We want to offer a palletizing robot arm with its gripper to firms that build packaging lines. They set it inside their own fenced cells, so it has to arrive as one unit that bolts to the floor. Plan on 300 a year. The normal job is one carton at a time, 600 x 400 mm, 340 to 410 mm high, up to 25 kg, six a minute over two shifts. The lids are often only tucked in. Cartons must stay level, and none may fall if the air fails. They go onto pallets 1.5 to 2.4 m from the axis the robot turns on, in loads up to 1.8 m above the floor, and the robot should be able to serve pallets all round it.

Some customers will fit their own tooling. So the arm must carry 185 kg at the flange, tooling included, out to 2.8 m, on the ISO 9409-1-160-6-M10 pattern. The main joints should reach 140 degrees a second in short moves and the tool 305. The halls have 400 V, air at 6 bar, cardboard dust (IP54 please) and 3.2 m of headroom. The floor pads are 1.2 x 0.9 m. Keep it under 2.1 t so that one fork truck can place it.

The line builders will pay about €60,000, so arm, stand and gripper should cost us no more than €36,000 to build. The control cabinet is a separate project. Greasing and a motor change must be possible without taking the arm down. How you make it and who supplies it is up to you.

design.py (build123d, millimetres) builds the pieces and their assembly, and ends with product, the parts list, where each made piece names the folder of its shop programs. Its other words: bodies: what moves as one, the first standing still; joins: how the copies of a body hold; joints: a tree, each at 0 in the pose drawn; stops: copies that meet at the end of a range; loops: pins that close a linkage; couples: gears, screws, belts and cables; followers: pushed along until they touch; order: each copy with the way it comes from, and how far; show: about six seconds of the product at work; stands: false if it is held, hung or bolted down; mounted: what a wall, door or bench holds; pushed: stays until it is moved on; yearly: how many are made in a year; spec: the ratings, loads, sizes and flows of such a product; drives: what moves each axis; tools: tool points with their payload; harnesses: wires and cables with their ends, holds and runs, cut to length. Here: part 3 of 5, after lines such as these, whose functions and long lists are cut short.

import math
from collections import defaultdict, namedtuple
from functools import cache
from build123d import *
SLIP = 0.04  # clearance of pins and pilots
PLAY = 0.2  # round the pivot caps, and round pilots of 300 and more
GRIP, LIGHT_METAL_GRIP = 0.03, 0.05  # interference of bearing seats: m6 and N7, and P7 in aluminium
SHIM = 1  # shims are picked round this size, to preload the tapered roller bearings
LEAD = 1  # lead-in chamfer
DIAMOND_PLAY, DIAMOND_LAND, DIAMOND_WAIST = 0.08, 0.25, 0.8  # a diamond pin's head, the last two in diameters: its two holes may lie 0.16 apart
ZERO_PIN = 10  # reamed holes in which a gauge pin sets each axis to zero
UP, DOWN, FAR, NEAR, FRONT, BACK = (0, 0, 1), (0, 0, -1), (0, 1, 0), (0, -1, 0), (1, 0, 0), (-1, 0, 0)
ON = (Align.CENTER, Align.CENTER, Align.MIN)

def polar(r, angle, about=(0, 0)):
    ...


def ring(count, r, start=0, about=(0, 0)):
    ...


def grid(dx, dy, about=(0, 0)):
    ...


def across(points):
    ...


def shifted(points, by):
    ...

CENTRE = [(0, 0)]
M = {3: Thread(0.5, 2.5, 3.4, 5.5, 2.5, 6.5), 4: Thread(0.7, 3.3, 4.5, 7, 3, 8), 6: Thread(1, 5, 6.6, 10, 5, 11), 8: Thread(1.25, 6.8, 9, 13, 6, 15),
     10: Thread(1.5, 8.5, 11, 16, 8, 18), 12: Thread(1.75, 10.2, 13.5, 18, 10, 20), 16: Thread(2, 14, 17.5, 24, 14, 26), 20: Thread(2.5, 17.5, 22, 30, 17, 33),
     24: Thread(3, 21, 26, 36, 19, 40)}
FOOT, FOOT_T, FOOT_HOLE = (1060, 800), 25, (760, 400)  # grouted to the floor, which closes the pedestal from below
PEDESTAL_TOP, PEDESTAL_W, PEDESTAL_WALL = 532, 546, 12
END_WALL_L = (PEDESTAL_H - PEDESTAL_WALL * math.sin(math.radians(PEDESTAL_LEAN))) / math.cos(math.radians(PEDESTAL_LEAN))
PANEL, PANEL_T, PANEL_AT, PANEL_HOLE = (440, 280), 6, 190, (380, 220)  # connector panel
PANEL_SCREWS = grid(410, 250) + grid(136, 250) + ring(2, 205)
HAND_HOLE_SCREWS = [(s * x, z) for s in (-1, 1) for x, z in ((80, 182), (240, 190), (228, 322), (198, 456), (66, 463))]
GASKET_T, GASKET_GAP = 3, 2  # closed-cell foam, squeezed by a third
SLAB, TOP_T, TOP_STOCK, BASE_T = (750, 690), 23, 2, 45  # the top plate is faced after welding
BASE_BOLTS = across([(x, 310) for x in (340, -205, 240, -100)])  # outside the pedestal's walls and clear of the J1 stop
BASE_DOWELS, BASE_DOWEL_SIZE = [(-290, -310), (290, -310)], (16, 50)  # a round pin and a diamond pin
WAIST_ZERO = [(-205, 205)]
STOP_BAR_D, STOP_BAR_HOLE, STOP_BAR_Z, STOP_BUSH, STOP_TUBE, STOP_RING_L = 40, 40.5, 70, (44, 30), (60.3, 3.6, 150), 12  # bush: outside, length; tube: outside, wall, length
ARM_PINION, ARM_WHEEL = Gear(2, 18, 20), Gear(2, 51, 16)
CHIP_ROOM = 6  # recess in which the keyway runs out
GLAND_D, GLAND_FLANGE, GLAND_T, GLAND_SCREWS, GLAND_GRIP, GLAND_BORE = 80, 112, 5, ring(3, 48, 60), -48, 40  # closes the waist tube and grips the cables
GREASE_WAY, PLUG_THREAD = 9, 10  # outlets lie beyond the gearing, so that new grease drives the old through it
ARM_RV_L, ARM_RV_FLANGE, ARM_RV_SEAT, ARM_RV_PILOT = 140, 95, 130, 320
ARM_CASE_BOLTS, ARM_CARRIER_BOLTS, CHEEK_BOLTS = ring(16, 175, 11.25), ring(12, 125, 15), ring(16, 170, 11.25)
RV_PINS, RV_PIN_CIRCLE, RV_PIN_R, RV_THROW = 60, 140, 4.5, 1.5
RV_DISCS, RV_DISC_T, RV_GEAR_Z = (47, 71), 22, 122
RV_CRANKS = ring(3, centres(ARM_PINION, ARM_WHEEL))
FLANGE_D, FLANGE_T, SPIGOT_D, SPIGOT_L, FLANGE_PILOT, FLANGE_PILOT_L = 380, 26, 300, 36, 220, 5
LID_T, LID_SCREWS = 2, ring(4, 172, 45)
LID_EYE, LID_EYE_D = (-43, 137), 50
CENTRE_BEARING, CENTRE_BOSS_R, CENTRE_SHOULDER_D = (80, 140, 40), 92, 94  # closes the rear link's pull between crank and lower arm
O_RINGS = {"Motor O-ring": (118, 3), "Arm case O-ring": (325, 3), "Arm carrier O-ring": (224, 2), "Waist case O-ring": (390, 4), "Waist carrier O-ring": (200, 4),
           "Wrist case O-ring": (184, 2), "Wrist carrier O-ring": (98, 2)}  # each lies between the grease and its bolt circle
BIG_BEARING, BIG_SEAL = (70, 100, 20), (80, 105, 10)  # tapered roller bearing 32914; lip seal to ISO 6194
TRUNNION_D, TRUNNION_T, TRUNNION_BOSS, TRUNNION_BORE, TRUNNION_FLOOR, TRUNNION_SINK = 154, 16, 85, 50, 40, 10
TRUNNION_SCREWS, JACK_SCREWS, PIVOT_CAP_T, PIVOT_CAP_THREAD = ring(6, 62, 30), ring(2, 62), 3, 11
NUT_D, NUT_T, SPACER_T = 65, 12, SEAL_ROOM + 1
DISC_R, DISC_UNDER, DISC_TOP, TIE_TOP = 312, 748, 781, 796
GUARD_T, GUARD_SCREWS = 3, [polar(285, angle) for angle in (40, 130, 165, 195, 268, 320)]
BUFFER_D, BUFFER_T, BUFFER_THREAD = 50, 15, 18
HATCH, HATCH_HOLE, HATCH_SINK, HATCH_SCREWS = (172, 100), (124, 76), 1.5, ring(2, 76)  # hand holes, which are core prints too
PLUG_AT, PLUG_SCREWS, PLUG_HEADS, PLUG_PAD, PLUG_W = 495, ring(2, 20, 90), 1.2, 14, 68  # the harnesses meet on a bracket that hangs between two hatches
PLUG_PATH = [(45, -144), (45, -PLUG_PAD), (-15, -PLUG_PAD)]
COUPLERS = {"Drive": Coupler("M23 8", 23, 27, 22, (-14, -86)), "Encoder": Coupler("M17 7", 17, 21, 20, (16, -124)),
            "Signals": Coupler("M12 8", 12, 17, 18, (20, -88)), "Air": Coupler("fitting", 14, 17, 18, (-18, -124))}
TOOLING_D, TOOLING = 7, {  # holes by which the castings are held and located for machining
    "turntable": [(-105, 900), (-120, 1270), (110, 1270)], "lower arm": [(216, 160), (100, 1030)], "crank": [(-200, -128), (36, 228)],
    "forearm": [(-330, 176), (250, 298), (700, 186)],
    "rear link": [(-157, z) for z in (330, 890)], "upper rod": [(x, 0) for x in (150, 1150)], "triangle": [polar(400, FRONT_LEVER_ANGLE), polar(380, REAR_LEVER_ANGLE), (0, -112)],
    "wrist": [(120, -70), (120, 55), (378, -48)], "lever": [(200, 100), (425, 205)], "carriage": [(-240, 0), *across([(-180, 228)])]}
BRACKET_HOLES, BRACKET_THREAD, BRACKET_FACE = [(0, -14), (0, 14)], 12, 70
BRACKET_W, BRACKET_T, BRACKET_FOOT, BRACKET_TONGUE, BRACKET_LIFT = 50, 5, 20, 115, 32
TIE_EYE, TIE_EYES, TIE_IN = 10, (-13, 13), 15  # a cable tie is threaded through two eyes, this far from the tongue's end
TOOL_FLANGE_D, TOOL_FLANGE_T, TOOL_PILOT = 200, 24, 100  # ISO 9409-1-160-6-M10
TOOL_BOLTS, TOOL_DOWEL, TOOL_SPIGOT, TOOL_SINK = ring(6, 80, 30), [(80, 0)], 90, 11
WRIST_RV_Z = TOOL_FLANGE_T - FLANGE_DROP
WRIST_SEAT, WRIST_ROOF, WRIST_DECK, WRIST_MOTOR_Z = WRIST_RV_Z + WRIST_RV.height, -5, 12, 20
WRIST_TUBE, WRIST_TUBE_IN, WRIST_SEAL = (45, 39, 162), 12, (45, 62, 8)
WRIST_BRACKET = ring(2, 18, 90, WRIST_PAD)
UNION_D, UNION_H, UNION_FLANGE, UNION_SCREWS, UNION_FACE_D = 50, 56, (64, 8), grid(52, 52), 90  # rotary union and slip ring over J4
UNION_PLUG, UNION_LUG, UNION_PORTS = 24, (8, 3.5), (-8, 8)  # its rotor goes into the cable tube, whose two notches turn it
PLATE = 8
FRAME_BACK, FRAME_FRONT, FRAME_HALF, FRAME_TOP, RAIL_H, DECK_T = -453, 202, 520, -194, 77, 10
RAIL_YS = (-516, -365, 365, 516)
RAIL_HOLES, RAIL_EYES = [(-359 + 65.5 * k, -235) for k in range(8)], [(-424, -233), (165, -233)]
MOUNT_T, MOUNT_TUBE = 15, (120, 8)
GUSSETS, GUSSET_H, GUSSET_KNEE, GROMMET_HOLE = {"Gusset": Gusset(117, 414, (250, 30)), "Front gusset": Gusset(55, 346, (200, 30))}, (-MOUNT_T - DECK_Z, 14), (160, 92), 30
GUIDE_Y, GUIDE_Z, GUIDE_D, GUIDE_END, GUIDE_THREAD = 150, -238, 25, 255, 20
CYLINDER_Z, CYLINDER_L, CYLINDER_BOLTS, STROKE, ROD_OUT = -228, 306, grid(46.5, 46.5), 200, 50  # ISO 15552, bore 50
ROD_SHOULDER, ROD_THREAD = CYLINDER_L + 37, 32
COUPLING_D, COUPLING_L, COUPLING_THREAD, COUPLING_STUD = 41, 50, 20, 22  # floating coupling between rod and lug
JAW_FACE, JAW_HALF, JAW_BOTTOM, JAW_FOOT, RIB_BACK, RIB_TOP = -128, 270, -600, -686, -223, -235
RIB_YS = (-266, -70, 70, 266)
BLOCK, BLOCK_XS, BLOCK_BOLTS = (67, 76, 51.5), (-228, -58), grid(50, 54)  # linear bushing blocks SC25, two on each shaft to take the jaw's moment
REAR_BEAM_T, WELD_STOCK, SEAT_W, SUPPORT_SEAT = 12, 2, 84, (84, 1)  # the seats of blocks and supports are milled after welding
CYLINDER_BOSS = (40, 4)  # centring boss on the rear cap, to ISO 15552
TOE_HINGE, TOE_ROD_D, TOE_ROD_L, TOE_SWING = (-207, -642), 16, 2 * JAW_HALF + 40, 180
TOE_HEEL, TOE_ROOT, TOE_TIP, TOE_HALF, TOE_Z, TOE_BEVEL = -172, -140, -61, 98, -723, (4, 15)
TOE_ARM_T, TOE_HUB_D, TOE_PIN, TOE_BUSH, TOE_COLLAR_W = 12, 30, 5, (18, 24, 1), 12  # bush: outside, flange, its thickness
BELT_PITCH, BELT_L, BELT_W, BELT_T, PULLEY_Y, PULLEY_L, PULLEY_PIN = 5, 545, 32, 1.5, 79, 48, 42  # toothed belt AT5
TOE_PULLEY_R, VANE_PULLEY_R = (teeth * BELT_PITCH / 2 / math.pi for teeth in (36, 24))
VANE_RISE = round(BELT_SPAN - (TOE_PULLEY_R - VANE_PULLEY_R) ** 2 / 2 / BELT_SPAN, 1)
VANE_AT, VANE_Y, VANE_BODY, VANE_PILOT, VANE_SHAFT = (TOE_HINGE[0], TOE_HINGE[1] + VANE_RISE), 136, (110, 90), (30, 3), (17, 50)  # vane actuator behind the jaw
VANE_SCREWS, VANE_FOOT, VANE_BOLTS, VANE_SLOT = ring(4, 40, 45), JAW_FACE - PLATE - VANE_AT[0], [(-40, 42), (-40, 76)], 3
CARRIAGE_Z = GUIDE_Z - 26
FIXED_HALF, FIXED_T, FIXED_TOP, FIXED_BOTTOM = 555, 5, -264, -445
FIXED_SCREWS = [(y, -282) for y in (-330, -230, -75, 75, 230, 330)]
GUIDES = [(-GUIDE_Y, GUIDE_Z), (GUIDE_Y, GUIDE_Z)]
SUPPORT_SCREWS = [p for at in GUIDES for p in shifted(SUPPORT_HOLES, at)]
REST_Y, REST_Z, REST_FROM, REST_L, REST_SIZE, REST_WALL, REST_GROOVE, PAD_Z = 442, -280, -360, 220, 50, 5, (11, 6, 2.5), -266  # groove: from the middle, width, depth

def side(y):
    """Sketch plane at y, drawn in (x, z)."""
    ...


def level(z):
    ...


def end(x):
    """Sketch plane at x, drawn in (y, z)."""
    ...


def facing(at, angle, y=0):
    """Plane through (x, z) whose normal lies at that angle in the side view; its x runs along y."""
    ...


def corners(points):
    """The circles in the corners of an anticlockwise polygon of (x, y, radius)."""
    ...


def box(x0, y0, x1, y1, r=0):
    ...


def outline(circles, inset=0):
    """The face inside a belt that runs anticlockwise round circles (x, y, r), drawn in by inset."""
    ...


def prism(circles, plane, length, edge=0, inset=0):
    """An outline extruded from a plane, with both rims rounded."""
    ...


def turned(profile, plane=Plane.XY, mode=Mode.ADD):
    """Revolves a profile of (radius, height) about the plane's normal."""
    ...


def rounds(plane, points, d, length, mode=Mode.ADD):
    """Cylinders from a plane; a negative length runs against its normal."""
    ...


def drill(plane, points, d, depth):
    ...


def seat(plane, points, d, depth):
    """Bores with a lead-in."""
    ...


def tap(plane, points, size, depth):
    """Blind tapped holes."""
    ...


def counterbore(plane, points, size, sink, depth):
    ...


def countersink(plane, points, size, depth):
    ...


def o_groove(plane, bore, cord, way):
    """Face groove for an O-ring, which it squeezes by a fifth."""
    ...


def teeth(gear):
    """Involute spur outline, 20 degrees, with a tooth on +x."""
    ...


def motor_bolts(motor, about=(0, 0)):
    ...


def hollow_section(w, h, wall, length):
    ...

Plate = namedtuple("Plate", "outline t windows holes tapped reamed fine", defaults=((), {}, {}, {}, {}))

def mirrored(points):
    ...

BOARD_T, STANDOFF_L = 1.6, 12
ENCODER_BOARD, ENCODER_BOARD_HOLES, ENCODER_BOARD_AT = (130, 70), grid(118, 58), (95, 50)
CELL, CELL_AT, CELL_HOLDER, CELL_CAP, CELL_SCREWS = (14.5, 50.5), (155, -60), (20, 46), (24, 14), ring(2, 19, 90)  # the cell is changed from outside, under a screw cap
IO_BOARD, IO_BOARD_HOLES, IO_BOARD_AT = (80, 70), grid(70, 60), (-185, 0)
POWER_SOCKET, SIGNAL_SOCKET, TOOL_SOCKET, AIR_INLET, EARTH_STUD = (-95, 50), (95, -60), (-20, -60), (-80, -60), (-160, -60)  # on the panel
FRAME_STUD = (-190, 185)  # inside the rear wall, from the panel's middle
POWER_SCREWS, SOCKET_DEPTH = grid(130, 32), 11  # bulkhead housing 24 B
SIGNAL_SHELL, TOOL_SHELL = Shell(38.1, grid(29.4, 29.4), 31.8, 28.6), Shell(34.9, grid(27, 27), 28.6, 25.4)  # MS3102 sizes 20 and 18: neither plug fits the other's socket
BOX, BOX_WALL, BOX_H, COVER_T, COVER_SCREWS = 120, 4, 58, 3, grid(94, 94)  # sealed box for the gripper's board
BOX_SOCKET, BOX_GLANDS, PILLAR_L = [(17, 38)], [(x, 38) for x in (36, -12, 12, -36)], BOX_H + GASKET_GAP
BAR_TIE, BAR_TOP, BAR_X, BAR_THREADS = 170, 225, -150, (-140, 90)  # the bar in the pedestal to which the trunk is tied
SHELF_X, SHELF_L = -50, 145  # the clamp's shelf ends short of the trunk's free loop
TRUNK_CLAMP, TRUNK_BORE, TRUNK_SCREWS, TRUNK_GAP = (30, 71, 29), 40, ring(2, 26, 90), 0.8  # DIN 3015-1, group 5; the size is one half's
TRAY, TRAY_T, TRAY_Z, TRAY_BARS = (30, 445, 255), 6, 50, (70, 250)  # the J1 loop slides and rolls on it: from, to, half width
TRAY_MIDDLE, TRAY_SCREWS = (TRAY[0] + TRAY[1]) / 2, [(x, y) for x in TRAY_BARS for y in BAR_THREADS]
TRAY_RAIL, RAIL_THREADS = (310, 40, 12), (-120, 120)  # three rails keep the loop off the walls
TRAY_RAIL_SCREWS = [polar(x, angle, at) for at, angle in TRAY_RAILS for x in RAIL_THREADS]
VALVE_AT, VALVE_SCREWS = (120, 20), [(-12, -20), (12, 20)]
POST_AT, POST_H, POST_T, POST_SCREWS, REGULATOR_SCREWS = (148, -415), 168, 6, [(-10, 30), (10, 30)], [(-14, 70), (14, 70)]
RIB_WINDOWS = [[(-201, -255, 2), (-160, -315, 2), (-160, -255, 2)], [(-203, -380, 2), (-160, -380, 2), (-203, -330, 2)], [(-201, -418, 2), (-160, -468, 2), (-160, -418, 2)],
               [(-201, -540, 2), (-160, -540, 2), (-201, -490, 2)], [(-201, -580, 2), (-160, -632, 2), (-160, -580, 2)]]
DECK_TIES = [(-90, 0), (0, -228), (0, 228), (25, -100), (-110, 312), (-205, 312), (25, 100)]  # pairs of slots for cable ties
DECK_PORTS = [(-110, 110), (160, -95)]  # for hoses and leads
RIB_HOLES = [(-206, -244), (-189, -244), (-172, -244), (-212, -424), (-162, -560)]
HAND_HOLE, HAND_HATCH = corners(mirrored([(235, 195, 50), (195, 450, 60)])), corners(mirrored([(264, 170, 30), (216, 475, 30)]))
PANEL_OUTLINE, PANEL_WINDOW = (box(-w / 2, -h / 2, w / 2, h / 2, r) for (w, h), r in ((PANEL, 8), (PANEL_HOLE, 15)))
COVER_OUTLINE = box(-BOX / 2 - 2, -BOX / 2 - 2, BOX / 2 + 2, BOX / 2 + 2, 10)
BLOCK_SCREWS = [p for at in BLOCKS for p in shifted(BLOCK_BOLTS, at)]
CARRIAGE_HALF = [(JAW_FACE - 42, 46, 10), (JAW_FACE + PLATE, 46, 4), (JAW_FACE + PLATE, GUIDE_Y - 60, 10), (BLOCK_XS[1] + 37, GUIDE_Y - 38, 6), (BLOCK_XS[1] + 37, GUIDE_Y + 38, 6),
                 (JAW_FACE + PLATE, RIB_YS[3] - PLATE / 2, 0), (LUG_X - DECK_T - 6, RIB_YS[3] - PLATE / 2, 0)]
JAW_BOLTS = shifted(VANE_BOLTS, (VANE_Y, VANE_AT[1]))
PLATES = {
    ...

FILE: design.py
    "Rear wall": Plate(box(PEDESTAL_WALL - PEDESTAL_W / 2, 0, PEDESTAL_W / 2 - PEDESTAL_WALL, END_WALL_L), PEDESTAL_WALL,
                       [shifted(PANEL_WINDOW, (0, PANEL_AT))], tapped={6: shifted([*PANEL_SCREWS, FRAME_STUD], (0, PANEL_AT))}),
    "Top plate": Plate(box(-SLAB[0] / 2, -SLAB[1] / 2, SLAB[0] / 2, SLAB[1] / 2, 25), TOP_T, [box(-280, -200, 280, 200, 80)], tapped={20: BASE_BOLTS}, reamed={16: BASE_DOWELS}),
    "Cable bar": Plate(box(PEDESTAL_WALL - PEDESTAL_W / 2, -25, PEDESTAL_W / 2 - PEDESTAL_WALL, 25), PEDESTAL_WALL, holes={14: ring(2, 22, 0, (BAR_TIE, 0))}, tapped={6: [(y, 0) for y in BAR_THREADS]}),
    "Clamp shelf": Plate(box(-25, -SHELF_L, 25, 0), PEDESTAL_WALL),
    "Clamp post": Plate(box(-25, -TRUNK_CLAMP[1] / 2, 25, TRUNK_CLAMP[1] / 2), PEDESTAL_WALL, tapped={6: TRUNK_SCREWS}),
    "Cable tray": Plate(box(TRAY[0], -TRAY[2], *TRAY[1:], 20), TRAY_T),
    "Tray rail": Plate(box(-TRAY_RAIL[0] / 2, 0, TRAY_RAIL[0] / 2, TRAY_RAIL[1], 5), TRAY_RAIL[2]),
    "Connector panel": Plate(PANEL_OUTLINE, PANEL_T, [shifted(box(-54, -17.5, 54, 17.5, 3), POWER_SOCKET)],
                             {M[6].clear: PANEL_SCREWS, 30: [SIGNAL_SOCKET], 27: [TOOL_SOCKET], CELL_HOLDER[0] + 0.4: [CELL_AT]},
                             {4: shifted(POWER_SCREWS, POWER_SOCKET), 3: shifted(SIGNAL_SHELL.screws, SIGNAL_SOCKET) + shifted(TOOL_SHELL.screws, TOOL_SOCKET) + shifted(CELL_SCREWS, CELL_AT) + shifted(ENCODER_BOARD_HOLES, ENCODER_BOARD_AT),
                              6: [EARTH_STUD], 16: [AIR_INLET]}, fine={16: 1}),
    "Panel gasket": Plate(PANEL_OUTLINE, GASKET_T, [PANEL_WINDOW], {M[6].clear: PANEL_SCREWS}),
    "Hatch gasket": Plate(HAND_HATCH, GASKET_T, [HAND_HOLE], {M[6].clear: HAND_HOLE_SCREWS}),
    "Box gasket": Plate(COVER_OUTLINE, GASKET_T, [box(7 - BOX / 2, 7 - BOX / 2, BOX / 2 - 7, BOX / 2 - 7, 4)]),
    "Board cover": Plate(COVER_OUTLINE, COVER_T, holes={M[4].clear: COVER_SCREWS}),
    "Waist guard": Plate([(0, 0, DISC_R - 4)], GUARD_T, [[(0, 0, 253)], box(200, -70, 400, 70)], {M[6].clear: GUARD_SCREWS, ZERO_PIN + 3: WAIST_ZERO}),
    "Trunnion shim": Plate([(0, 0, TRUNNION_D / 2)], SHIM, holes={BIG_SEAL[0] + 1: CENTRE, M[10].clear: TRUNNION_SCREWS}),
    "Arm hatch": Plate(box(-HATCH[0] / 2, -HATCH[1] / 2, HATCH[0] / 2, HATCH[1] / 2, 12), LID_T, holes={M[4].clear: HATCH_SCREWS}),
    "Pedestal hatch": Plate(HAND_HATCH, GUARD_T, holes={M[6].clear: HAND_HOLE_SCREWS}),
    "Shoulder cover": Plate([(0, 0, FLANGE_D / 2 - 2)], LID_T, [box(-113, -113, 113, 113, 95)], {M[4].clear: LID_SCREWS, LID_EYE_D: [LID_EYE]}),
    "Cross rail": Plate(corners([(FRAME_BACK, FRAME_TOP - RAIL_H, 45), (FRAME_FRONT, FRAME_TOP - RAIL_H, 45), (FRAME_FRONT, FRAME_TOP, 0), (FRAME_BACK, FRAME_TOP, 0)]), PLATE,
                        holes={40: RAIL_HOLES, 17: RAIL_EYES, 8: [(-388, -211), (130, -211)]}),
    "Deck": Plate(box(FRAME_BACK, PLATE / 2 - FRAME_HALF, FRAME_FRONT, FRAME_HALF - PLATE / 2, 3), DECK_T,
                  [box(x - 24, y - 52, x + 24, y + 52, 14) for x, y in across([(-321 + 62 * k, REST_Y) for k in (0, 1, 2, 4, 5, 6)])]
                  + [box(x - 95, y - 44, x + 95, y + 44, 14) for x, y in across([(x, 308) for x in (-330, 15)])] + [box(-425, -70, -265, 70, 14)]
                  + [box(x - 6, y + s - 5, x + 6, y + s + 5, 2) for x, y in DECK_TIES for s in (-11, 11)],
                  {90: across([(-380, 135), (-250, 160)]), 80: across([(40, 165)]), 22: TOOL_BOLTS, 50: DECK_PORTS},
                  {3: shifted(IO_BOARD_HOLES, IO_BOARD_AT), 4: shifted(COVER_SCREWS, IO_BOARD_AT) + shifted(VALVE_SCREWS, VALVE_AT), 6: shifted(POST_SCREWS, POST_AT)}),
    "Front beam": Plate(corners(mirrored([(RAIL_YS[2] - PLATE / 2, -300, 0), (RAIL_YS[2] - PLATE / 2, FRAME_TOP, 0)])), PLATE,
                        holes={M[8].clear: shifted(CYLINDER_BOLTS, (0, CYLINDER_Z)), CYLINDER_BOSS[0] + 0.4: [(0, CYLINDER_Z)], 40: [(y, -232) for y in (-300, -235, 235, 300)]},
                        tapped={6: FIXED_SCREWS + SUPPORT_SCREWS}, reamed={GUIDE_D + SLIP: GUIDES}),
    "Rear beam": Plate(corners(mirrored([(GUIDE_Y - 60, -226, 10), (GUIDE_Y - 25, -268, 15), (GUIDE_Y + 25, -268, 15), (GUIDE_Y + 60, -226, 10), (RAIL_YS[2] - PLATE / 2, -226, 0), (RAIL_YS[2] - PLATE / 2, FRAME_TOP, 0)])), REAR_BEAM_T,
                       reamed={GUIDE_D + SLIP: GUIDES}),
    "Hanger": Plate(corners(mirrored([(31, REST_Z - 31, 6), (31, FRAME_TOP, 0)])), DECK_T, tapped={10: [(0, PAD_Z)]}),
    **{name: Plate(corners([(MOUNT_TUBE[0] / 2, 0, 0), (g.reach, 0, 0), (g.reach, GUSSET_H[1], 0), (*GUSSET_KNEE, 120), (TOOL_FLANGE_D / 2 - 10, GUSSET_H[0], 0), (MOUNT_TUBE[0] / 2, GUSSET_H[0], 0)]), PLATE,
                   holes={GROMMET_HOLE: [g.eye]}) for name, g in GUSSETS.items()},
    "Deck pad": Plate(box(-18, -12, 18, 12, 3), PLATE),
    "Fender": Plate(corners([(FRAME_FRONT, FIXED_TOP + 2, 0), (FRAME_FRONT + FIXED_T + 2, FIXED_TOP + 2, 0), (FRAME_FRONT + FIXED_T + 2, -304, 3), (245, -296, 4), (245, -185, 60), (FRAME_FRONT, -156, 0)]), PLATE),
    "Fixed jaw": Plate(box(-FIXED_HALF, FIXED_BOTTOM, FIXED_HALF, FIXED_TOP, 6), FIXED_T, holes={M[6].clear: FIXED_SCREWS}),
    "Jaw strip": Plate(box(-350, -300, 350, FIXED_TOP, 4), PLATE, holes={M[6].clear: FIXED_SCREWS}),
    "Moving jaw": Plate(box(-JAW_HALF, JAW_BOTTOM, JAW_HALF, CARRIAGE_Z - DECK_T), PLATE, [box(-10, -560, 10, -300, 8)], {90: grid(330, 130, (0, -442))}),
    "Jaw rib": Plate(corners([(RIB_BACK, -654, 8), (-175, JAW_FOOT, 0), (JAW_FACE - PLATE, JAW_FOOT, 0), (JAW_FACE - PLATE, RIB_TOP, 0), (RIB_BACK, RIB_TOP, 0)]), PLATE,
                     [corners(w) for w in RIB_WINDOWS], reamed={6: RIB_HOLES, TOE_BUSH[0]: [TOE_HINGE]}),
    "Carriage": Plate(corners(CARRIAGE_HALF + [(x, -y, r) for x, y, r in reversed(CARRIAGE_HALF)]), DECK_T + WELD_STOCK,
                      [box(RIB_BACK - 0.3, y - PLATE / 2, JAW_FACE - PLATE + 0.3, y + PLATE / 2 + 0.5) for y in RIB_YS[1:3]], {M[8].clear: BLOCK_SCREWS + TOOLING["carriage"]}),
    "Rod lug": Plate(corners(mirrored([(RIB_YS[2] - PLATE / 2, CARRIAGE_Z + WELD_STOCK, 0), (RIB_YS[2] - PLATE / 2, RIB_TOP, 0), (20, CYLINDER_Z + 22, 8)])), DECK_T, holes={M[16].clear: [(0, CYLINDER_Z)]}),
    "Toe plate": Plate(box(TOE_HEEL, -TOE_HALF, TOE_TIP, TOE_HALF, 4), FIXED_T),
    "Toe arm": Plate([(*TOE_HINGE, TOE_HUB_D / 2), (TOE_HEEL, TOE_Z, 0), (TOE_ROOT, TOE_Z, 0), (TOE_ROOT - 12, TOE_Z + 24, 12)], TOE_ARM_T, reamed={TOE_ROD_D: [TOE_HINGE]}),
}


def make_plate(p):
    with BuildPart() as plate:
        with BuildSketch():
            add(outline(p.outline))
            for window in p.windows:
                add(outline(window), mode=Mode.SUBTRACT)
            for d, points in [*p.holes.items(), *p.tapped.items(), *p.reamed.items()]:
                with Locations(*points):
                    Circle(d / 2, mode=Mode.SUBTRACT)
        extrude(amount=p.t)
    return plate.part


def make_cable_tray():
    with BuildPart() as tray:
        add(make_plate(PLATES["Cable tray"]))
        countersink(level(TRAY_T), TRAY_SCREWS, 6, -TRAY_T)
        countersink(Plane.XY, TRAY_RAIL_SCREWS, 6, TRAY_T)
    return tray.part


def make_tray_rail():
    with BuildPart() as rail:
        add(make_plate(PLATES["Tray rail"]))
        tap(side(0), [(x, TRAY_RAIL[2] / 2) for x in RAIL_THREADS], 6, -14)
    return rail.part


def make_toe_plate():
    with BuildPart() as toe:
        add(make_plate(PLATES["Toe plate"]))
        split(bisect_by=facing((TOE_TIP, FIXED_T - TOE_BEVEL[0]), 90 - TOE_BEVEL[1]), keep=Keep.BOTTOM)
    return toe.part


def make_toe_arm():
    with BuildPart() as arm:
        add(make_plate(PLATES["Toe arm"]))
        drill(end(TOE_HINGE[0] - TOE_HUB_D / 2), [(TOE_HINGE[1], TOE_ARM_T / 2)], TOE_PIN, 2 * TOE_HUB_D)
    return arm.part


TOE_ARM_Y = RIB_YS[2] - PLATE / 2 - TOE_BUSH[2] - 1 - TOE_ARM_T / 2
TOE_COLLAR_Y = JAW_HALF + TOE_BUSH[2] + 0.2 + TOE_COLLAR_W / 2
TOE_PINS = (-TOE_ARM_Y, TOE_ARM_Y, PULLEY_Y + PULLEY_PIN, -TOE_COLLAR_Y, TOE_COLLAR_Y)


def make_jaw_rod():  # the toe's shaft: bright bar, h9
    with BuildPart() as rod:
        Cylinder((TOE_ROD_D - SLIP) / 2, TOE_ROD_L)
        chamfer(rod.edges().filter_by(GeomType.CIRCLE), LEAD)
        drill(end(-TOE_ROD_D / 2), [(0, z) for z in TOE_PINS], TOE_PIN, TOE_ROD_D)
    return rod.part


def make_moving_jaw():
    with BuildPart() as jaw:
        add(make_plate(PLATES["Moving jaw"]))
        countersink(level(PLATE), JAW_BOLTS, 8, -PLATE)
    return jaw.part


def make_carriage():
    with BuildPart() as carriage:
        add(make_plate(PLATES["Carriage"]))
        add([prism(box(FRAME_BACK, y - SEAT_W / 2, FRAME_FRONT, y + SEAT_W / 2), level(DECK_T), WELD_STOCK) for y, _ in GUIDES], mode=Mode.SUBTRACT)
    return carriage.part


def make_front_beam():
    with BuildPart() as beam:
        add(make_plate(PLATES["Front beam"]))
        drill(level(PLATE), GUIDES, SUPPORT_SEAT[0], -SUPPORT_SEAT[1])
    return beam.part


def strip(path, t, plane, width):
    """Sheet of thickness t on the left of a path, bent to an inner radius of t."""
    lefts = [Vector(b[1] - a[1], a[0] - b[0]).normalized() * -1 for a, b in zip(path, path[1:])]
    one, other = [], []
    for (x, y), a, b in zip(path, lefts[:1] + lefts, lefts + lefts[-1:]):
        turn, far = round(a.cross(b).Z, 6), Vector(x, y) + (a + b) * (t / (1 + a.dot(b)))
        one.append((x, y, turn and (2 * t if turn > 0 else t)))
        other.insert(0, (far.X, far.Y, turn and (t if turn > 0 else 2 * t)))
    add(prism(corners(one + other), plane.offset(-width / 2), width))


BRACKET_PATH = [(-12, 0), (BRACKET_FOOT, 0), polar(BRACKET_TONGUE, BRACKET_LIFT, (BRACKET_FOOT, 0))]
TONGUE = Pos(BRACKET_FOOT, 0) * Rot(0, -BRACKET_LIFT, 0)
TONGUE_EYES = [(BRACKET_TONGUE - TIE_IN, y) for y in TIE_EYES]


def make_cable_bracket():
    with BuildPart() as bracket:
        strip(BRACKET_PATH, BRACKET_T, side(0), BRACKET_W)
        drill(Plane.XY, BRACKET_HOLES, M[6].clear, BRACKET_T)
        drill(Plane(TONGUE), TONGUE_EYES, TIE_EYE, BRACKET_T)
    return bracket.part


WRIST_CLAMP, CLAMP_W, CLAMP_T = [(140, 42), (180, 42), (180, 0), (212, 0)], 54, 4
CLAMP_EYES = [(WRIST_CLAMP[0][0] + TIE_IN, y) for y in TIE_EYES]


def make_wrist_clamp():
    with BuildPart() as clamp:
        strip(WRIST_CLAMP, CLAMP_T, side(0), CLAMP_W)
        drill(Plane.XY, WRIST_BRACKET, M[6].clear, CLAMP_T)
        drill(level(WRIST_CLAMP[0][1]), CLAMP_EYES, TIE_EYE, CLAMP_T)
    return clamp.part


def make_plug_bracket():
    with BuildPart() as bracket:
        strip(PLUG_PATH, CLAMP_T, side(0), PLUG_W)
        drill(level(-PLUG_PAD), PLUG_SCREWS, 6, -CLAMP_T)
        for coupler in COUPLERS.values():
            drill(end(PLUG_PATH[0][0]), [coupler.at], coupler.d + 0.4, -CLAMP_T)
    return bracket.part


VANE_PATH, VANE_BRACKET = [(VANE_FOOT, -58), (VANE_FOOT, 0), (-48, 0)], (6, 150, 20)  # thickness, width, and its middle above the actuator's axis


def make_toe_bracket():  # its slots tension the belt
    t, width, middle = VANE_BRACKET
    with BuildPart() as bracket:
        strip(VANE_PATH, t, level(middle), width)
        drill(side(0), CENTRE, VANE_PILOT[0] + 0.4, t)
        drill(side(0), VANE_SCREWS, M[6].clear, t)
        add([prism([(y, z + s * VANE_SLOT, M[8].clear / 2) for s in (-1, 1)], end(VANE_FOOT), -t) for y, z in VANE_BOLTS], mode=Mode.SUBTRACT)
    return bracket.part


POST_EAR, POST_HOLES = (18, 26), [(-8, 108), (6, 96)]
POST_W, POST_SLOPE, POST_TIP, POST_PATH = 42, 42, 6, [(0, POST_H), (0, 0), (42, 0)]


def make_regulator_post():
    with BuildPart() as post:
        strip(POST_PATH, POST_T, end(0), POST_W)
        add(prism(corners([(POST_W / 2, POST_H - POST_SLOPE, 0), (POST_W / 2, POST_H, 0), (POST_TIP - POST_W / 2, POST_H, 0)]), side(10), 20), mode=Mode.SUBTRACT)
        drill(Plane.XY, POST_SCREWS, M[6].clear, POST_T)
        add(prism(corners([(-POST_W / 2, POST_H, 0), (-POST_W / 2 - POST_EAR[0], POST_H - POST_EAR[1] / 2, 0), (-POST_W / 2, POST_H - POST_EAR[1], 0)]), side(POST_T), POST_T))
        drill(side(POST_T), REGULATOR_SCREWS + POST_HOLES, M[4].clear, POST_T)
    return post.part


def make_board_box():
    with BuildPart() as walls:
        hollow_section(BOX, BOX, BOX_WALL, BOX_H)
        drill(side(0), BOX_SOCKET, 16, BOX)
        drill(side(0), BOX_GLANDS, 12, -BOX)
    return walls.part


def make_board(size, holes):
    with BuildPart() as board:
        with BuildSketch():
            Rectangle(*size)
            with Locations(*holes):
                Circle(1.6, mode=Mode.SUBTRACT)
        extrude(amount=BOARD_T)
    return board.part


# ================================================================ bought units and standard parts
def octagon(across_flats, plane, length, mode=Mode.ADD):
    add(prism([(*p, 0) for p in ring(8, across_flats / 2 / math.cos(math.pi / 8), 22.5)], plane, length), mode=mode)


def hexagon(across_flats, plane, length, mode=Mode.ADD):
    add(prism([(*p, 0) for p in ring(6, across_flats / math.sqrt(3))], plane, length), mode=mode)


def motor_inside(m):
    """Radius of the room and of the air gap; heights of the stator's two ends, the brake's two ends and the back wall."""
    return m.square / 2 - 9, round(m.square * 0.28), m.flange + 22, round(m.length * 0.66), round(m.length * 0.78), m.length - 20, m.length - 16


def motor_sockets(m):
    """Mouths of the angled power and encoder sockets, which face the flange."""
    return [(m.square / 2 + m.plug / 2 + 4, 4 - m.plug / 2, m.length - 62), (m.square / 2 + 14, 22, m.length - 42)]


def make_motor_housing(m):
    room, _, _, _, _, _, back = motor_inside(m)
    half = m.square / 2
    with BuildPart() as housing:
        add(prism(box(-half, -half, half, half, m.square / 8), Plane.XY, m.flange))
        octagon(m.square - 2, level(m.flange), m.length - m.flange)
        rounds(Plane.XY, CENTRE, m.pilot - SLIP, -5)
        for (x, y, z), d in zip(motor_sockets(m), (m.plug, 21)):
            add(prism(box(half - 5, y - d / 3, x, y + d / 3), level(z + 10), d - 4))
            rounds(level(z), [(x, y)], d, d + 10)
        drill(level(m.flange), CENTRE, 2 * room, back - m.flange)
        drill(level(-5), CENTRE, m.shaft + 7, m.length + 5)
        drill(level(m.flange), CENTRE, 2 * m.shaft + 10, -14)
        drill(level(back), CENTRE, 2 * m.shaft, 12)
        drill(Plane.XY, motor_bolts(m), M[m.screw].clear, m.flange)
        o_groove(Plane.XY, *O_RINGS["Motor O-ring"], 1)
    return housing.part


def make_motor_stator(m):
    room, gap, low, high, *_ = motor_inside(m)
    with BuildPart() as stator:
        turned([(gap, low), (gap + 5, low), (gap + 5, low - 16), (room - 6, low - 16), (room - 6, low), (room, low), (room, high), (room - 6, high), (room - 6, high + 16), (gap + 5, high + 16), (gap + 5, high), (gap, high)])
    return stator.part


def make_motor_rotor(m):
    _, gap, low, high, brake, brake_top, back = motor_inside(m)
    journal, disc = m.shaft / 2 + 2.5, (brake + brake_top) / 2
    with BuildPart() as rotor:
        turned([(0, -m.shaft_l), (m.shaft / 2 - LEAD, -m.shaft_l), ((m.shaft - SLIP) / 2, LEAD - m.shaft_l), ((m.shaft - SLIP) / 2, -5), (journal, -5), (journal, m.flange), (journal + 3, m.flange), (journal + 3, low),
                (gap - 1, low), (gap - 1, high), (journal, high), (journal, disc - 2), (gap, disc - 2), (gap, disc + 2), (journal, disc + 2), (journal, back), (journal - 5, back), (journal - 5, m.length), (5, m.length),
                (5, m.length + 8), (24, m.length + 8), (24, m.length + 10), (0, m.length + 10)])
        tap(level(-m.shaft_l), CENTRE, m.end_screw, 22)
        add(make_key(m), mode=Mode.SUBTRACT)
    return rotor.part


def make_key(m):  # parallel key to DIN 6885 A
    with BuildPart() as key:
        add(prism([(0, CHIP_ROOM - m.shaft_l + z, (m.key - SLIP) / 2) for z in (m.key / 2, m.key_l - m.key / 2)], end(m.shaft / 2 + 3), -m.key_h))
    return key.part


def make_motor_brake(m):
    room, gap, _, _, low, high, _ = motor_inside(m)
    with BuildPart() as brake:
        rounds(level(low), CENTRE, 2 * room, high - low)
        drill(level(low), CENTRE, m.shaft + 9, high - low)
        drill(level((low + high) / 2 - 2.3), CENTRE, 2 * gap + 2, 4.6)
    return brake.part


def make_motor_encoder(m):
    with BuildPart() as encoder:
        turned([(0, m.length + 14), (28, m.length + 14), (28, m.length), (m.cap_d / 2, m.length), (m.cap_d / 2 - 2, m.length + m.cap), (0, m.length + m.cap)])
        fillet(encoder.edges().group_by(Axis.Z)[-1], 8)
        add(prism(box(30, -13, m.cap_d / 2 + 12, 13, 3), level(m.length), m.cap - 10))
    return encoder.part


def make_motor_bearing(m, rear):
    bore, outer, z, width = (m.shaft - 5, 2 * m.shaft, motor_inside(m)[-1], 12) if rear else (m.shaft + 5, 2 * m.shaft + 10, m.flange - 14, 14)
    with BuildPart() as bearing:
        rounds(level(z), CENTRE, outer, width)
        drill(level(z), CENTRE, bore + SLIP, width)
    return bearing.part


def make_hollow_case(rv, bolts, size, o_ring):  # discs, pins, bearings and lip seal are left out
    inner = rv.pilot - 10
    with BuildPart() as case:
        turned([(rv.carrier + 1, 8), (rv.body, 8), (rv.body, rv.step), (rv.outer - 2, rv.step), (rv.outer, rv.step + 2), (rv.outer, rv.height), (rv.pilot - SLIP, rv.height),
                (rv.pilot - SLIP, rv.height + rv.pilot_h - LEAD), (rv.pilot - LEAD, rv.height + rv.pilot_h), (inner, rv.height + rv.pilot_h), (inner, rv.height - 22), (inner - 8, rv.height - 22),
                (inner - 8, 28), (rv.carrier + 1, 28)])
        counterbore(level(rv.step), bolts, size, rv.height - rv.grip - rv.step, rv.height)
        o_groove(level(rv.height), *o_ring, -1)
    return case.part


def make_hollow_carrier(rv, bolts, size, o_ring, drain, drain_d, dowel, recess=0):
    inner = rv.pilot - 10.3
    with BuildPart() as carrier:
        turned([(rv.bore, 0), (rv.carrier - LEAD, 0), (rv.carrier - SLIP, LEAD), (rv.carrier - SLIP, 27.7), (inner - 8, 27.7), (inner - 8, rv.height - 21.7), (inner, rv.height - 21.7), (inner, rv.height),
                (rv.sleeve + 0.2, rv.height), (rv.sleeve + 0.2, rv.height - 8), (rv.sleeve + 8.2, rv.height - 8), (rv.sleeve + 8.2, rv.height - 20), (rv.bore, rv.height - 20)])
        tap(Plane.XY, bolts, size, 2 * size)
        o_groove(Plane.XY, *o_ring, 1)
        drill(Plane.XY, drain, drain_d, rv.height)
        drill(Plane.XY, *dowel)
        if recess:
            seat(Plane.XY, CENTRE, recess, 5)
    return carrier.part


def make_hollow_input(rv, bolts, size):
    with BuildPart() as sleeve:
        rounds(level(rv.top), CENTRE, 2 * rv.sleeve, rv.height - 19.8 - rv.top)
        rounds(level(rv.height - 19.8), CENTRE, 2 * rv.sleeve + 16, 11.6)
        rounds(level(rv.top), CENTRE, 2 * rv.bore + 4 - SLIP, 6)
        drill(Plane.XY, CENTRE, 2 * rv.bore, 200)
        tap(level(rv.top), bolts, size, -18)
    return sleeve.part


def make_arm_case():  # the pins are drawn as one with the case; main bearings, needles and lip seal are left out
    pilot, low, high = (ARM_RV_PILOT - PLAY) / 2, RV_DISCS[0] - 1, RV_DISCS[1] + RV_DISC_T + 1
    with BuildPart() as case:
        turned([(151, 5), (160, 5), (160, ARM_RV_FLANGE), (186, ARM_RV_FLANGE), (187, ARM_RV_FLANGE + 1), (187, ARM_RV_SEAT), (pilot, ARM_RV_SEAT), (pilot, ARM_RV_L - LEAD), (pilot - LEAD, ARM_RV_L),
                (123.5, ARM_RV_L), (123.5, RV_GEAR_Z), (146, RV_GEAR_Z), (146, high), (RV_PIN_CIRCLE, high), (RV_PIN_CIRCLE, low), (146, low), (146, 21), (151, 21)])
        rounds(level(low), ring(RV_PINS, RV_PIN_CIRCLE), 2 * RV_PIN_R, high - low)
        drill(level(ARM_RV_FLANGE), ARM_CASE_BOLTS, M[12].clear, 40)
        o_groove(level(ARM_RV_SEAT), *O_RINGS["Arm case O-ring"], -1)
    return case.part


RV_POSTS, RV_GREASE_WAYS = ring(3, 84, 60), ring(3, 100)


def make_arm_carrier():
    low, high = RV_DISCS[0] - 1.3, RV_DISCS[1] + RV_DISC_T + 1.3
    with BuildPart() as carrier:
        turned([(0, 0), (150, 0), (150, 20), (145.7, 20), (145.7, low), (0, low)])
        rounds(level(low), RV_POSTS, 62, high - low)
        rounds(level(high), CENTRE, 291.4, RV_GEAR_Z - 2 - high)
        seat(Plane.XY, CENTRE, FLANGE_PILOT, FLANGE_PILOT_L + 3)
        drill(Plane.XY, CENTRE, 62, ARM_RV_L)
        drill(level(20), RV_CRANKS, 36.2, ARM_RV_L)
        drill(Plane.XY, RV_GREASE_WAYS, GREASE_WAY, ARM_RV_L)
        tap(Plane.XY, ARM_CARRIER_BOLTS, 16, 32)
        o_groove(Plane.XY, *O_RINGS["Arm carrier O-ring"], 1)
    return carrier.part


def make_eccentric_shaft():
    with BuildPart() as shaft:
        extrude(level(RV_GEAR_Z) * teeth(ARM_WHEEL), ARM_WHEEL.width, dir=UP)
        rounds(level(RV_GEAR_Z), CENTRE, 36, 20.2 - RV_GEAR_Z)
        for z, way in zip(RV_DISCS, (1, -1)):
            rounds(level(z), [(way * RV_THROW, 0)], 50, RV_DISC_T)
    return shaft.part


def make_cycloid_disc(way):
    """The disc that is thrown toward way * x, drawn where it stands in the reducer."""
    rim = []
    for k in range(6 * (RV_PINS - 1)):
        t = 60 * k / (RV_PINS - 1)
        path = Vector(polar(RV_PIN_CIRCLE, t)) - Vector(polar(RV_THROW, RV_PINS * t))
        out = (Vector(polar(RV_PIN_CIRCLE, t)) - Vector(polar(RV_THROW * RV_PINS, RV_PINS * t))).normalized()
        rim.append((path - out * (RV_PIN_R + 0.3) + Vector(RV_THROW, 0)) * way)
    plane, thrown = level(RV_DISCS[way < 0]), (way * RV_THROW, 0)
    with BuildPart() as disc:
        lobes = [Edge.make_three_point_arc(*(rim[(k + i) % len(rim)] for i in steps)) for k in range(0, len(rim), 6) for steps in ((-1, 0, 1), (1, 3, 5))]
        extrude(plane * Face(Wire(lobes)), RV_DISC_T, dir=UP)
        for points, d in ((CENTRE, 62), (RV_CRANKS, 50.2), (RV_POSTS, 68)):
            drill(plane, shifted(points, thrown), d, RV_DISC_T)
    return disc.part


def make_bearing_ring(sizes, inner):
    """Cone with its rollers, or cup; the cone's back face lies on z = 0."""
    a, b, width = sizes[0] / 2, sizes[1] / 2, sizes[2]
    with BuildPart() as part:
        if inner:
            turned([(a, 0), (a + 6, 0), (a + 6, 2), (b - 2.5, 4), (b - 6.5, width - 1), (a + 4, width - 1), (a + 4, width), (a, width)])
        else:
            turned([(b - 2.46, 4), (b, 4), (b, width), (b - 6.46, width), (b - 6.46, width - 1)])
    return part.part


def make_centre_bearing(inner):  # rollers and seals are drawn as one with the inner ring
    a, b, width = CENTRE_BEARING[0] / 2, CENTRE_BEARING[1] / 2, CENTRE_BEARING[2]
    r, race = (a, b - 6 - SLIP / 2) if inner else (b, b - 6)
    with BuildPart() as part:
        turned([(r, 0), (race - 3, 0), (race, width / 2), (race - 3, width), (r, width)])
    return part.part


def make_seal(sizes):
    a, b, width = sizes[0] / 2, sizes[1] / 2, sizes[2]
    with BuildPart() as seal:
        turned([(a + 1, 0), (b, 0), (b, width), (b - 2, width), (b - 2, 2), (a + 3, 2), (a + 2.5, width - 1), (a - 0.1, width - 2)])
    return seal.part


def make_o_ring(bore, cord):
    with BuildPart() as o_ring:
        Torus((bore + cord) / 2, cord / 2)
    return o_ring.part


def make_screw(size, length):
    with BuildPart() as screw:
        tip, head = min(0.6, 0.12 * size), M[size].head / 2
        turned([(0, -length), (size / 2 - tip, -length), (size / 2, tip - length), (size / 2, 0), (head, 0), (head, 0.9 * size), (head - 0.09 * size, size), (0, size)])
        hexagon(M[size].key, level(size), -0.55 * size, Mode.SUBTRACT)
    return screw.part


def make_countersunk_screw(size, length):
    with BuildPart() as screw:
        turned([(0, -length), (0.4 * size, -length), (size / 2, 0.1 * size - length), (size / 2, -0.62 * size), (1.12 * size, 0), (0, 0)])
        hexagon({4: 2.5, 6: 4, 8: 5, 12: 8}[size], Plane.XY, -0.44 * size, Mode.SUBTRACT)
    return screw.part


def make_anchor_bolt():  # the 170 that are bonded into the floor are left out
    with BuildPart() as anchor:
        rounds(level(-FOOT_T), CENTRE, 20, FOOT_T + 30)
        rounds(Plane.XY, CENTRE, 44, 4)
        hexagon(30, level(4), 18)
    return anchor.part


def make_dowel(d, length):
    with BuildPart() as dowel:
        Cylinder(d / 2, length, align=ON)
        chamfer(dowel.edges().filter_by(GeomType.CIRCLE), d / 10)
    return dowel.part


def make_locating_pin(d, length, pressed, play=0):
    shank, head, tip, neck = (d + GRIP) / 2, (d - play) / 2, d / 10, pressed - LEAD
    with BuildPart() as pin:
        turned([(0, 0), (shank - tip, 0), (shank, tip), (shank, neck), (head, neck), (head, length - tip), (head - tip, length), (0, length)])
    return pin.part

def make_diamond_pin(d, length, pressed):  # its head is relieved along x, which points at the round pin or pilot
    head, land, waist = (d - DIAMOND_PLAY) / 2, DIAMOND_LAND * d / 2, DIAMOND_WAIST * d / 2
    rise = math.sqrt(head ** 2 - land ** 2)
    relief = [(waist, 0), (2 * land - waist, -2 * rise), (d, -2 * rise), (d, 2 * rise), (2 * land - waist, 2 * rise)]
    with BuildPart() as pin:
        add(make_locating_pin(d, length, pressed, DIAMOND_PLAY))
        with BuildSketch(level(pressed - LEAD)):
            for turn in (0, 180):
                Polygon(*relief, align=None, rotation=turn)
        extrude(amount=length, mode=Mode.SUBTRACT)
    return pin.part


def make_ring(outer, bore, length):
    with BuildPart() as part:
        rounds(Plane.XY, CENTRE, outer, length)
        drill(Plane.XY, CENTRE, bore, length)
    return part.part


def make_stop_ring():  # it is stretched over the bar, and centres the tube
    return make_ring(STOP_TUBE[0] - 2 * STOP_TUBE[1] + 1, STOP_BAR_D - 1, STOP_RING_L)


def make_cable_bush():
    with BuildPart() as liner:
        turned([(22.5, -18), (TRUNNION_BORE / 2, -18), (TRUNNION_BORE / 2, 0), (29, 0), (29, 2), (22.5, 2)])
        fillet(liner.edges().group_by(Axis.Z)[-1].sort_by(SortBy.LENGTH)[0], 3)
    return liner.part


def make_waist_gland():  # its insert, with a hole for each cable, is drawn as one bore
    r, bore = (GLAND_D - PLAY) / 2, GLAND_BORE / 2
    with BuildPart() as gland:
        turned([(bore, GLAND_GRIP - 12), (r, GLAND_GRIP - 12), (r, 0), (GLAND_FLANGE / 2, 0), (GLAND_FLANGE / 2, GLAND_T), (r - 4, GLAND_T), (bore, GLAND_GRIP + 4)])
        drill(Plane.XY, GLAND_SCREWS, M[6].clear, GLAND_T)
    return gland.part


def make_trunk_clamp():
    w, h, t = TRUNK_CLAMP
    with BuildPart() as half:
        add(prism(box(-w / 2, -h / 2, w / 2, h / 2, 8), level(t), TRUNK_GAP / 2 - t))
        drill(end(-w / 2), CENTRE, TRUNK_BORE, w)
        drill(Plane.XY, TRUNK_SCREWS, M[6].clear, t)
    return half.part


def make_cable_gland():
    with BuildPart() as gland:
        turned([(0, -8), (6, -8), (6, 5.5), (7.5, 5.5), (7.5, 17), (5, 22), (0, 22)])
        hexagon(15, Plane.XY, 3.5)
        hexagon(15.2, level(7), 9)
        drill(level(-8), CENTRE, 4.4, 30)
    return gland.part


def make_gripper_socket():
    with BuildPart() as socket:
        hexagon(19, Plane.XY, 4)
        rounds(Plane.XY, CENTRE, 16, -8)
        rounds(Plane.XY, CENTRE, 12, 16)
    return socket.part


def make_lock_nut():  # sizes of KM 13 to DIN 981; its locking insert is left out
    with BuildPart() as nut:
        turned([(NUT_D / 2, 0), (39.5, 0), (42.5, 2), (42.5, NUT_T), (NUT_D / 2, NUT_T)])
        with PolarLocations(42.5, 4):
            Box(6, 7, 2 * NUT_T, mode=Mode.SUBTRACT)
    return nut.part


def make_buffer():
    with BuildPart() as buffer:
        Cylinder(BUFFER_D / 2, BUFFER_T, align=ON)
        fillet(buffer.edges().group_by(Axis.Z)[-1], 3)
        rounds(Plane.XY, CENTRE, 10, -15)
    return buffer.part


def make_port_plug(nipple):
    with BuildPart() as plug:
        hexagon(13, Plane.XY, 5)
        rounds(Plane.XY, CENTRE, 10, -8)
        if nipple:
            turned([(0, 5), (2.4, 5), (2.4, 8), (3.25, 9.5), (2, 12), (0, 12)])
    return plug.part


def make_pivot_nipple():
    with BuildPart() as nipple:
        hexagon(7, Plane.XY, 3)
        turned([(0, -5), (3, -5), (3, 3), (2.4, 3), (2.4, 6), (3.25, 7.5), (2, 10), (0, 10)])
    return nipple.part


def make_outlet_plug():
    with BuildPart() as plug:
        rounds(level(-1), CENTRE, 10, -8)
        hexagon(5, Plane.XY, -5, Mode.SUBTRACT)
    return plug.part


def make_standoff(size, length):
    with BuildPart() as standoff:
        hexagon(M[size].head, Plane.XY, length)
        rounds(Plane.XY, CENTRE, size, -size - 2)
        drill(level(length), CENTRE, size, -8)
    return standoff.part


def make_earth_stud():
    with BuildPart() as stud:
        rounds(level(-6), CENTRE, 6, 20)
        rounds(Plane.XY, CENTRE, 12, 2)
        hexagon(10, level(2), 5)
    return stud.part


def make_power_socket():
    with BuildPart() as socket:
        add(prism(box(-70, -21.5, 70, 21.5, 4), Plane.XY, 4))
        add(prism(box(-60, -21.5, 60, 21.5, 4), level(4), 25))
        add(prism(box(-55, -17, 55, 17, 3), level(14), 15), mode=Mode.SUBTRACT)
        add(prism(box(-53, -17, 53, 17, 3), Plane.XY, -SOCKET_DEPTH))
        drill(Plane.XY, POWER_SCREWS, M[4].clear, 4)
    return socket.part


def make_round_socket(shell):
    half = shell.flange / 2
    with BuildPart() as socket:
        add(prism(box(-half, -half, half, half, 3), Plane.XY, 3))
        rounds(Plane.XY, CENTRE, shell.thread, 22)
        rounds(Plane.XY, CENTRE, shell.rear, -SOCKET_DEPTH)
        drill(level(22), CENTRE, shell.thread - 4.6, -14)
        drill(Plane.XY, shell.screws, M[3].clear, 3)
    return socket.part


CELL_FLOOR = CELL_CAP[1] - CELL[1]


def make_cell_holder():  # its contacts and spring are left out
    d, depth = CELL_HOLDER
    with BuildPart() as holder:
        add(prism([circle for at in CELL_SCREWS for circle in ((*at, 5), (0, 0, 14))], Plane.XY, 3))
        rounds(level(-depth), CENTRE, d, depth + CELL_CAP[1] - 3)
        drill(level(CELL_FLOOR), CENTRE, CELL[0] + 0.5, CELL[1])
        drill(Plane.XY, CELL_SCREWS, M[3].clear, 3)
    return holder.part


def make_cell_cap():
    with BuildPart() as cap:
        rounds(level(3), CENTRE, *CELL_CAP)
        drill(level(3), CENTRE, CELL_HOLDER[0], CELL_CAP[1] - 3)
    return cap.part


def make_cell():
    with BuildPart() as cell:
        rounds(Plane.XY, CENTRE, 5, CELL[1])
        rounds(level(1), CENTRE, CELL[0], CELL[1] - 1)
    return cell.part


AIR_WAY = 4


def make_air_inlet():
    with BuildPart() as union:
        hexagon(19, Plane.XY, 6)
        rounds(level(-16), CENTRE, 16, 32)
        drill(level(-16), CENTRE, AIR_WAY, 32)
    return union.part


UNION_ROOM, UNION_PORT_Z = 6, UNION_H - 10
TUBE_RIM = WRIST_RV_Z - WRIST_TUBE_IN + WRIST_TUBE[2] - WRIST_DECK  # the cable tube's end, above the union's seat


def make_union_stator():  # brushes, bearings and seals are left out
    half, t = UNION_FLANGE[0] / 2, UNION_FLANGE[1]
    with BuildPart() as stator:
        add(prism(box(-half, -half, half, half, 6), Plane.XY, t))
        rounds(Plane.XY, CENTRE, UNION_D, UNION_H)
        rounds(end(0), [(y, UNION_PORT_Z) for y in UNION_PORTS], 12, -half)
        drill(Plane.XY, CENTRE, WRIST_TUBE[0] + 3, UNION_ROOM)
        drill(Plane.XY, CENTRE, 20 + 2 * SLIP, UNION_H - 4)
        drill(end(0), [(UNION_PORTS[0], UNION_PORT_Z)], AIR_WAY, -half)
        drill(Plane.XY, UNION_SCREWS, M[4].clear, t)
    return stator.part


def make_union_rotor():
    lug, r = UNION_LUG[0] / 2 - 0.1, (WRIST_TUBE[1] - 0.6) / 2
    with BuildPart() as rotor:
        turned([(0, -UNION_PLUG), (r - LEAD, -UNION_PLUG), (r, LEAD - UNION_PLUG), (r, UNION_ROOM - 0.2), (10, UNION_ROOM - 0.2), (10, UNION_PORT_Z - 3), (0, UNION_PORT_Z - 3)])
        add(prism(box(-r - 2.5, -lug, r + 2.5, lug), level(TUBE_RIM), 0.5 - UNION_LUG[1]))
        drill(level(-UNION_PLUG), [(0, UNION_PORTS[0] * 0.75)], AIR_WAY, UNION_PLUG + UNION_H)
    return rotor.part


def make_coupler(c):  # contacts and collets are left out
    with BuildPart() as coupler:
        rounds(level(-c.out), CENTRE, c.d, 2 * c.out)
        hexagon(c.flats, level(CLAMP_T / 2), 5)
        if c.plug == "fitting":
            drill(level(-c.out), CENTRE, AIR_WAY, 2 * c.out)
    return coupler.part


def make_coupler_nut(c):
    return make_nut(c.d, c.flats, 5)


def make_grommet():
    r, half = GROMMET_HOLE / 2, PLATE / 2
    with BuildPart() as grommet:
        turned([(r - 3, -half), (r - 1, -half - 2), (r + 1.5, -half - 2), (r + 1.5, -half), (r, -half), (r, half), (r + 1.5, half), (r + 1.5, half + 2), (r - 1, half + 2), (r - 3, half)])
    return grommet.part


CYLINDER_PORTS, SWITCHES, SWITCH_SLOTS = (22, CYLINDER_L - 22), (52, 52 + STROKE), (-8, 8)


def make_cylinder_barrel():
    with BuildPart() as barrel:
        add(prism(box(-30, -30, 30, 30, 10), Plane.XY, CYLINDER_L))
        for z in (0, CYLINDER_L - 34):
            add(prism(box(-32, -32, 32, 32, 7), level(z), 34))
        rounds(level(CYLINDER_L), CENTRE, CYLINDER_BOSS[0], 27)
        rounds(Plane.XY, CENTRE, CYLINDER_BOSS[0], -CYLINDER_BOSS[1])
        drill(level(30), CENTRE, 50, STROKE + 46)
        drill(level(CYLINDER_L + 27), CENTRE, 20.1, -60)
        rounds(end(-32), [(0, z) for z in CYLINDER_PORTS], 16, -16)
        drill(end(-16), [(0, z) for z in CYLINDER_PORTS], AIR_WAY, -32)
        drill(level(CYLINDER_PORTS[0] - 3), [(-18, 0)], AIR_WAY + 2, CYLINDER_PORTS[1] - CYLINDER_PORTS[0] + 6)
        add([prism(box(25, y - 3, 31, y + 3), level(34), CYLINDER_L - 68) for y in SWITCH_SLOTS], mode=Mode.SUBTRACT)
        tap(Plane.XY, CYLINDER_BOLTS, 8, 16)
    return barrel.part


def make_cylinder_rod():
    with BuildPart() as rod:
        turned([(0, 30), (24.95, 30), (24.95, 76), (10, 76), (10, ROD_SHOULDER), (8, ROD_SHOULDER), (8, ROD_SHOULDER + ROD_THREAD), (0, ROD_SHOULDER + ROD_THREAD)])
    return rod.part


def make_nut(d, flats, t):
    corner = flats / math.sqrt(3)
    bevel = 0.8 * (corner - flats / 2)
    with BuildPart() as nut:
        hexagon(flats, Plane.XY, t)
        turned([(d / 2, 0), (flats / 2, 0), (corner + 0.01, bevel), (corner + 0.01, t - bevel), (flats / 2, t), (d / 2, t)], mode=Mode.INTERSECT)
    return nut.part


def make_end_switch():
    with BuildPart() as switch:
        add(prism(box(25, -3, 31, 3), level(-14), 28))
    return switch.part


def make_guide_block():
    with BuildPart() as block:
        add(prism(corners(mirrored([(BLOCK[1] / 2, 0, 0), (BLOCK[1] / 2, 22, 0), (22, 42, 0), (14, BLOCK[2], 0)])), end(-BLOCK[0] / 2), BLOCK[0]))
        drill(end(-BLOCK[0] / 2), [(0, GUIDE_Z - CARRIAGE_Z)], GUIDE_D + SLIP, BLOCK[0])
        drill(Plane.XY, BLOCK_BOLTS, 8, 18)
    return block.part


def make_rod_coupling():  # its ball and sliding washer are left out
    with BuildPart() as coupling:
        hexagon(24, Plane.XY, COUPLING_L)
        rounds(level(14), CENTRE, COUPLING_D, COUPLING_L - 22)
        rounds(level(COUPLING_L), CENTRE, 16, COUPLING_STUD)
        drill(Plane.XY, CENTRE, 16, COUPLING_THREAD + 3)
    return coupling.part


def make_eye_screw():
    with BuildPart() as screw:
        turned([(0, -6), (3, -6), (3, 0), (5, 0), (5, 5), (0, 5)])
        with Locations(Plane((0, 0, 15), z_dir=FAR)):
            Torus(10, 3.5)
    return screw.part


VANE_PORTS, VANE_PORT_Z, VANE_SWITCH = [(-30, 62), (-16, 62)], 30, (-23, 53, 60)


def make_vane_body():  # vane, stops, bearings and seals are left out
    d, length = VANE_BODY
    with BuildPart() as body:
        add(prism([(0, 0, d / 2)], Plane.XY, length, 2))
        rounds(Plane.XY, CENTRE, VANE_PILOT[0], -VANE_PILOT[1])
        add(prism(box(-37, 35, -9, 69, 3), level(10), VANE_PORT_Z - 10))
        add(prism(shifted(box(-5, -10, 5, 4, 1), VANE_SWITCH), level(VANE_SWITCH[2]), -24))
        drill(level(14), CENTRE, d - 40, length - 28)
        drill(level(-VANE_PILOT[1]), CENTRE, VANE_SHAFT[0] + SLIP, length - 3)
        for x, y in VANE_PORTS:
            drill(level(VANE_PORT_Z), [(x, y)], AIR_WAY, -12)
            drill(side(y), [(x, VANE_PORT_Z - 10)], AIR_WAY + 1, y)
        drill(Plane.XY, VANE_SCREWS, 6, 12)
    return body.part


def make_vane_shaft():
    d, out = VANE_SHAFT
    with BuildPart() as shaft:
        rounds(level(-out), CENTRE, d - SLIP, out + VANE_BODY[1] - 7)
        rounds(level(14.1), CENTRE, 24, VANE_BODY[1] - 28.2)
        drill(end(-d / 2), [(0, PULLEY_Y + PULLEY_PIN - VANE_Y)], TOE_PIN, d)
    return shaft.part


def make_pulley(r, bore):  # drawn to its pitch circle
    hub, wide = TOE_HUB_D / 2, BELT_W + 3
    with BuildPart() as pulley:
        turned([(bore / 2, 0), (r + 2.5, 0), (r + 2.5, 1), (r, 1), (r, wide), (r + 2.5, wide), (r + 2.5, wide + 1), (hub, wide + 1), (hub, PULLEY_L), (bore / 2, PULLEY_L)])
        drill(end(-hub), [(0, PULLEY_PIN)], TOE_PIN, 2 * hub)
    return pulley.part


def make_toe_belt():  # its teeth are left out
    run = [(0, 0, TOE_PULLEY_R), (0, -VANE_RISE, VANE_PULLEY_R)]
    with BuildPart() as belt:
        add(prism(run, Plane.XY, BELT_W, inset=-BELT_T))
        add(prism(run, Plane.XY, BELT_W), mode=Mode.SUBTRACT)
    return belt.part


def make_toe_collar():
    with BuildPart() as collar:
        Cylinder(TOE_HUB_D / 2, TOE_COLLAR_W)
        Hole(TOE_ROD_D / 2)
        drill(end(-TOE_HUB_D), CENTRE, TOE_PIN, 2 * TOE_HUB_D)
    return collar.part


def make_toe_bush():
    (outer, flange, t), bore = TOE_BUSH, TOE_ROD_D / 2 + 0.03
    with BuildPart() as liner:
        turned([(bore, -PLATE), (outer / 2, -PLATE), (outer / 2, 0), (flange / 2, 0), (flange / 2, t), (bore, t)])
    return liner.part


def make_pad():
    with BuildPart() as pad:
        turned([(0, -10), (5, -10), (5, 0), (9, 0), (9, 8), (7, 8), (7, 80), (12, 84), (29, 90), (30, 100), (0, 100)])
    return pad.part


VALVE_H, TOE_PORTS = 44, [(-8, 33), (8, 33)]


def make_valve():  # the jaw's station lies under the toe's; spools and exhaust silencers are left out
    with BuildPart() as valve:
        add(prism(box(-18, -32, 18, 32, 2), Plane.XY, VALVE_H))
        add(prism(box(-12, 32, 12, 70, 2), level(1), 20))
        rounds(end(18), [(-12, 11), (12, 11)], 14, 10)
        rounds(side(-32), [(0, 11)], 14, 10)
        rounds(side(32), TOE_PORTS, 14, -10)
        drill(side(-42), [(0, 11)], AIR_WAY + 1, -60)
        drill(end(0), [(-12, 11), (12, 11)], AIR_WAY, 28)
        drill(level(11), CENTRE, AIR_WAY + 2, 20)
        add(prism(box(-6, -4, 6, 26), level(30), 6), mode=Mode.SUBTRACT)
        add(prism(box(-11, 25, 11, 30), level(30), 6), mode=Mode.SUBTRACT)
        drill(side(42), TOE_PORTS, AIR_WAY, 14)
        drill(Plane.XY, VALVE_SCREWS, M[4].clear, VALVE_H)
    return valve.part


def make_regulator():
    with BuildPart() as regulator:
        add(prism(box(-20, POST_T, 20, POST_T + 40, 2), level(50), 40))
        rounds(level(90), [(0, POST_T + 20)], 28, 34)
        rounds(side(POST_T + 40), [(-9, 70), (9, 70)], 14, -10)
        drill(side(POST_T + 25), [(-9, 70), (9, 70)], AIR_WAY, -25)
        drill(end(-12), [(POST_T + 25, 70)], AIR_WAY + 2, 24)
        drill(side(POST_T), REGULATOR_SCREWS, 4, -12)
    return regulator.part


# ================================================================ where each copy goes, in the order of assembly
PLACES, BODIES, JOINS, ORDER, JOINTS, COUPLES = defaultdict(list), defaultdict(list), [], [], [], []


def frame(at, z=UP, x=FRONT):
    return Location(Plane(at, x_dir=x, z_dir=z))


def spot(at, y=0):
    return at[0], y, at[1]


def normal(location, way=1):
    return tuple(round(v * way, 6) for v in location.z_axis.direction)


def point(location, *at):
    return [round(v, 3) for v in (location * Pos(*at)).position]


FLIP = Rot(180, 0, 0)


def place(piece, body, *locations):
    names = [f"{piece}-{len(PLACES[piece]) + k + 1}" for k in range(len(locations))]
    PLACES[piece] += locations
    BODIES[body] += names
    return names
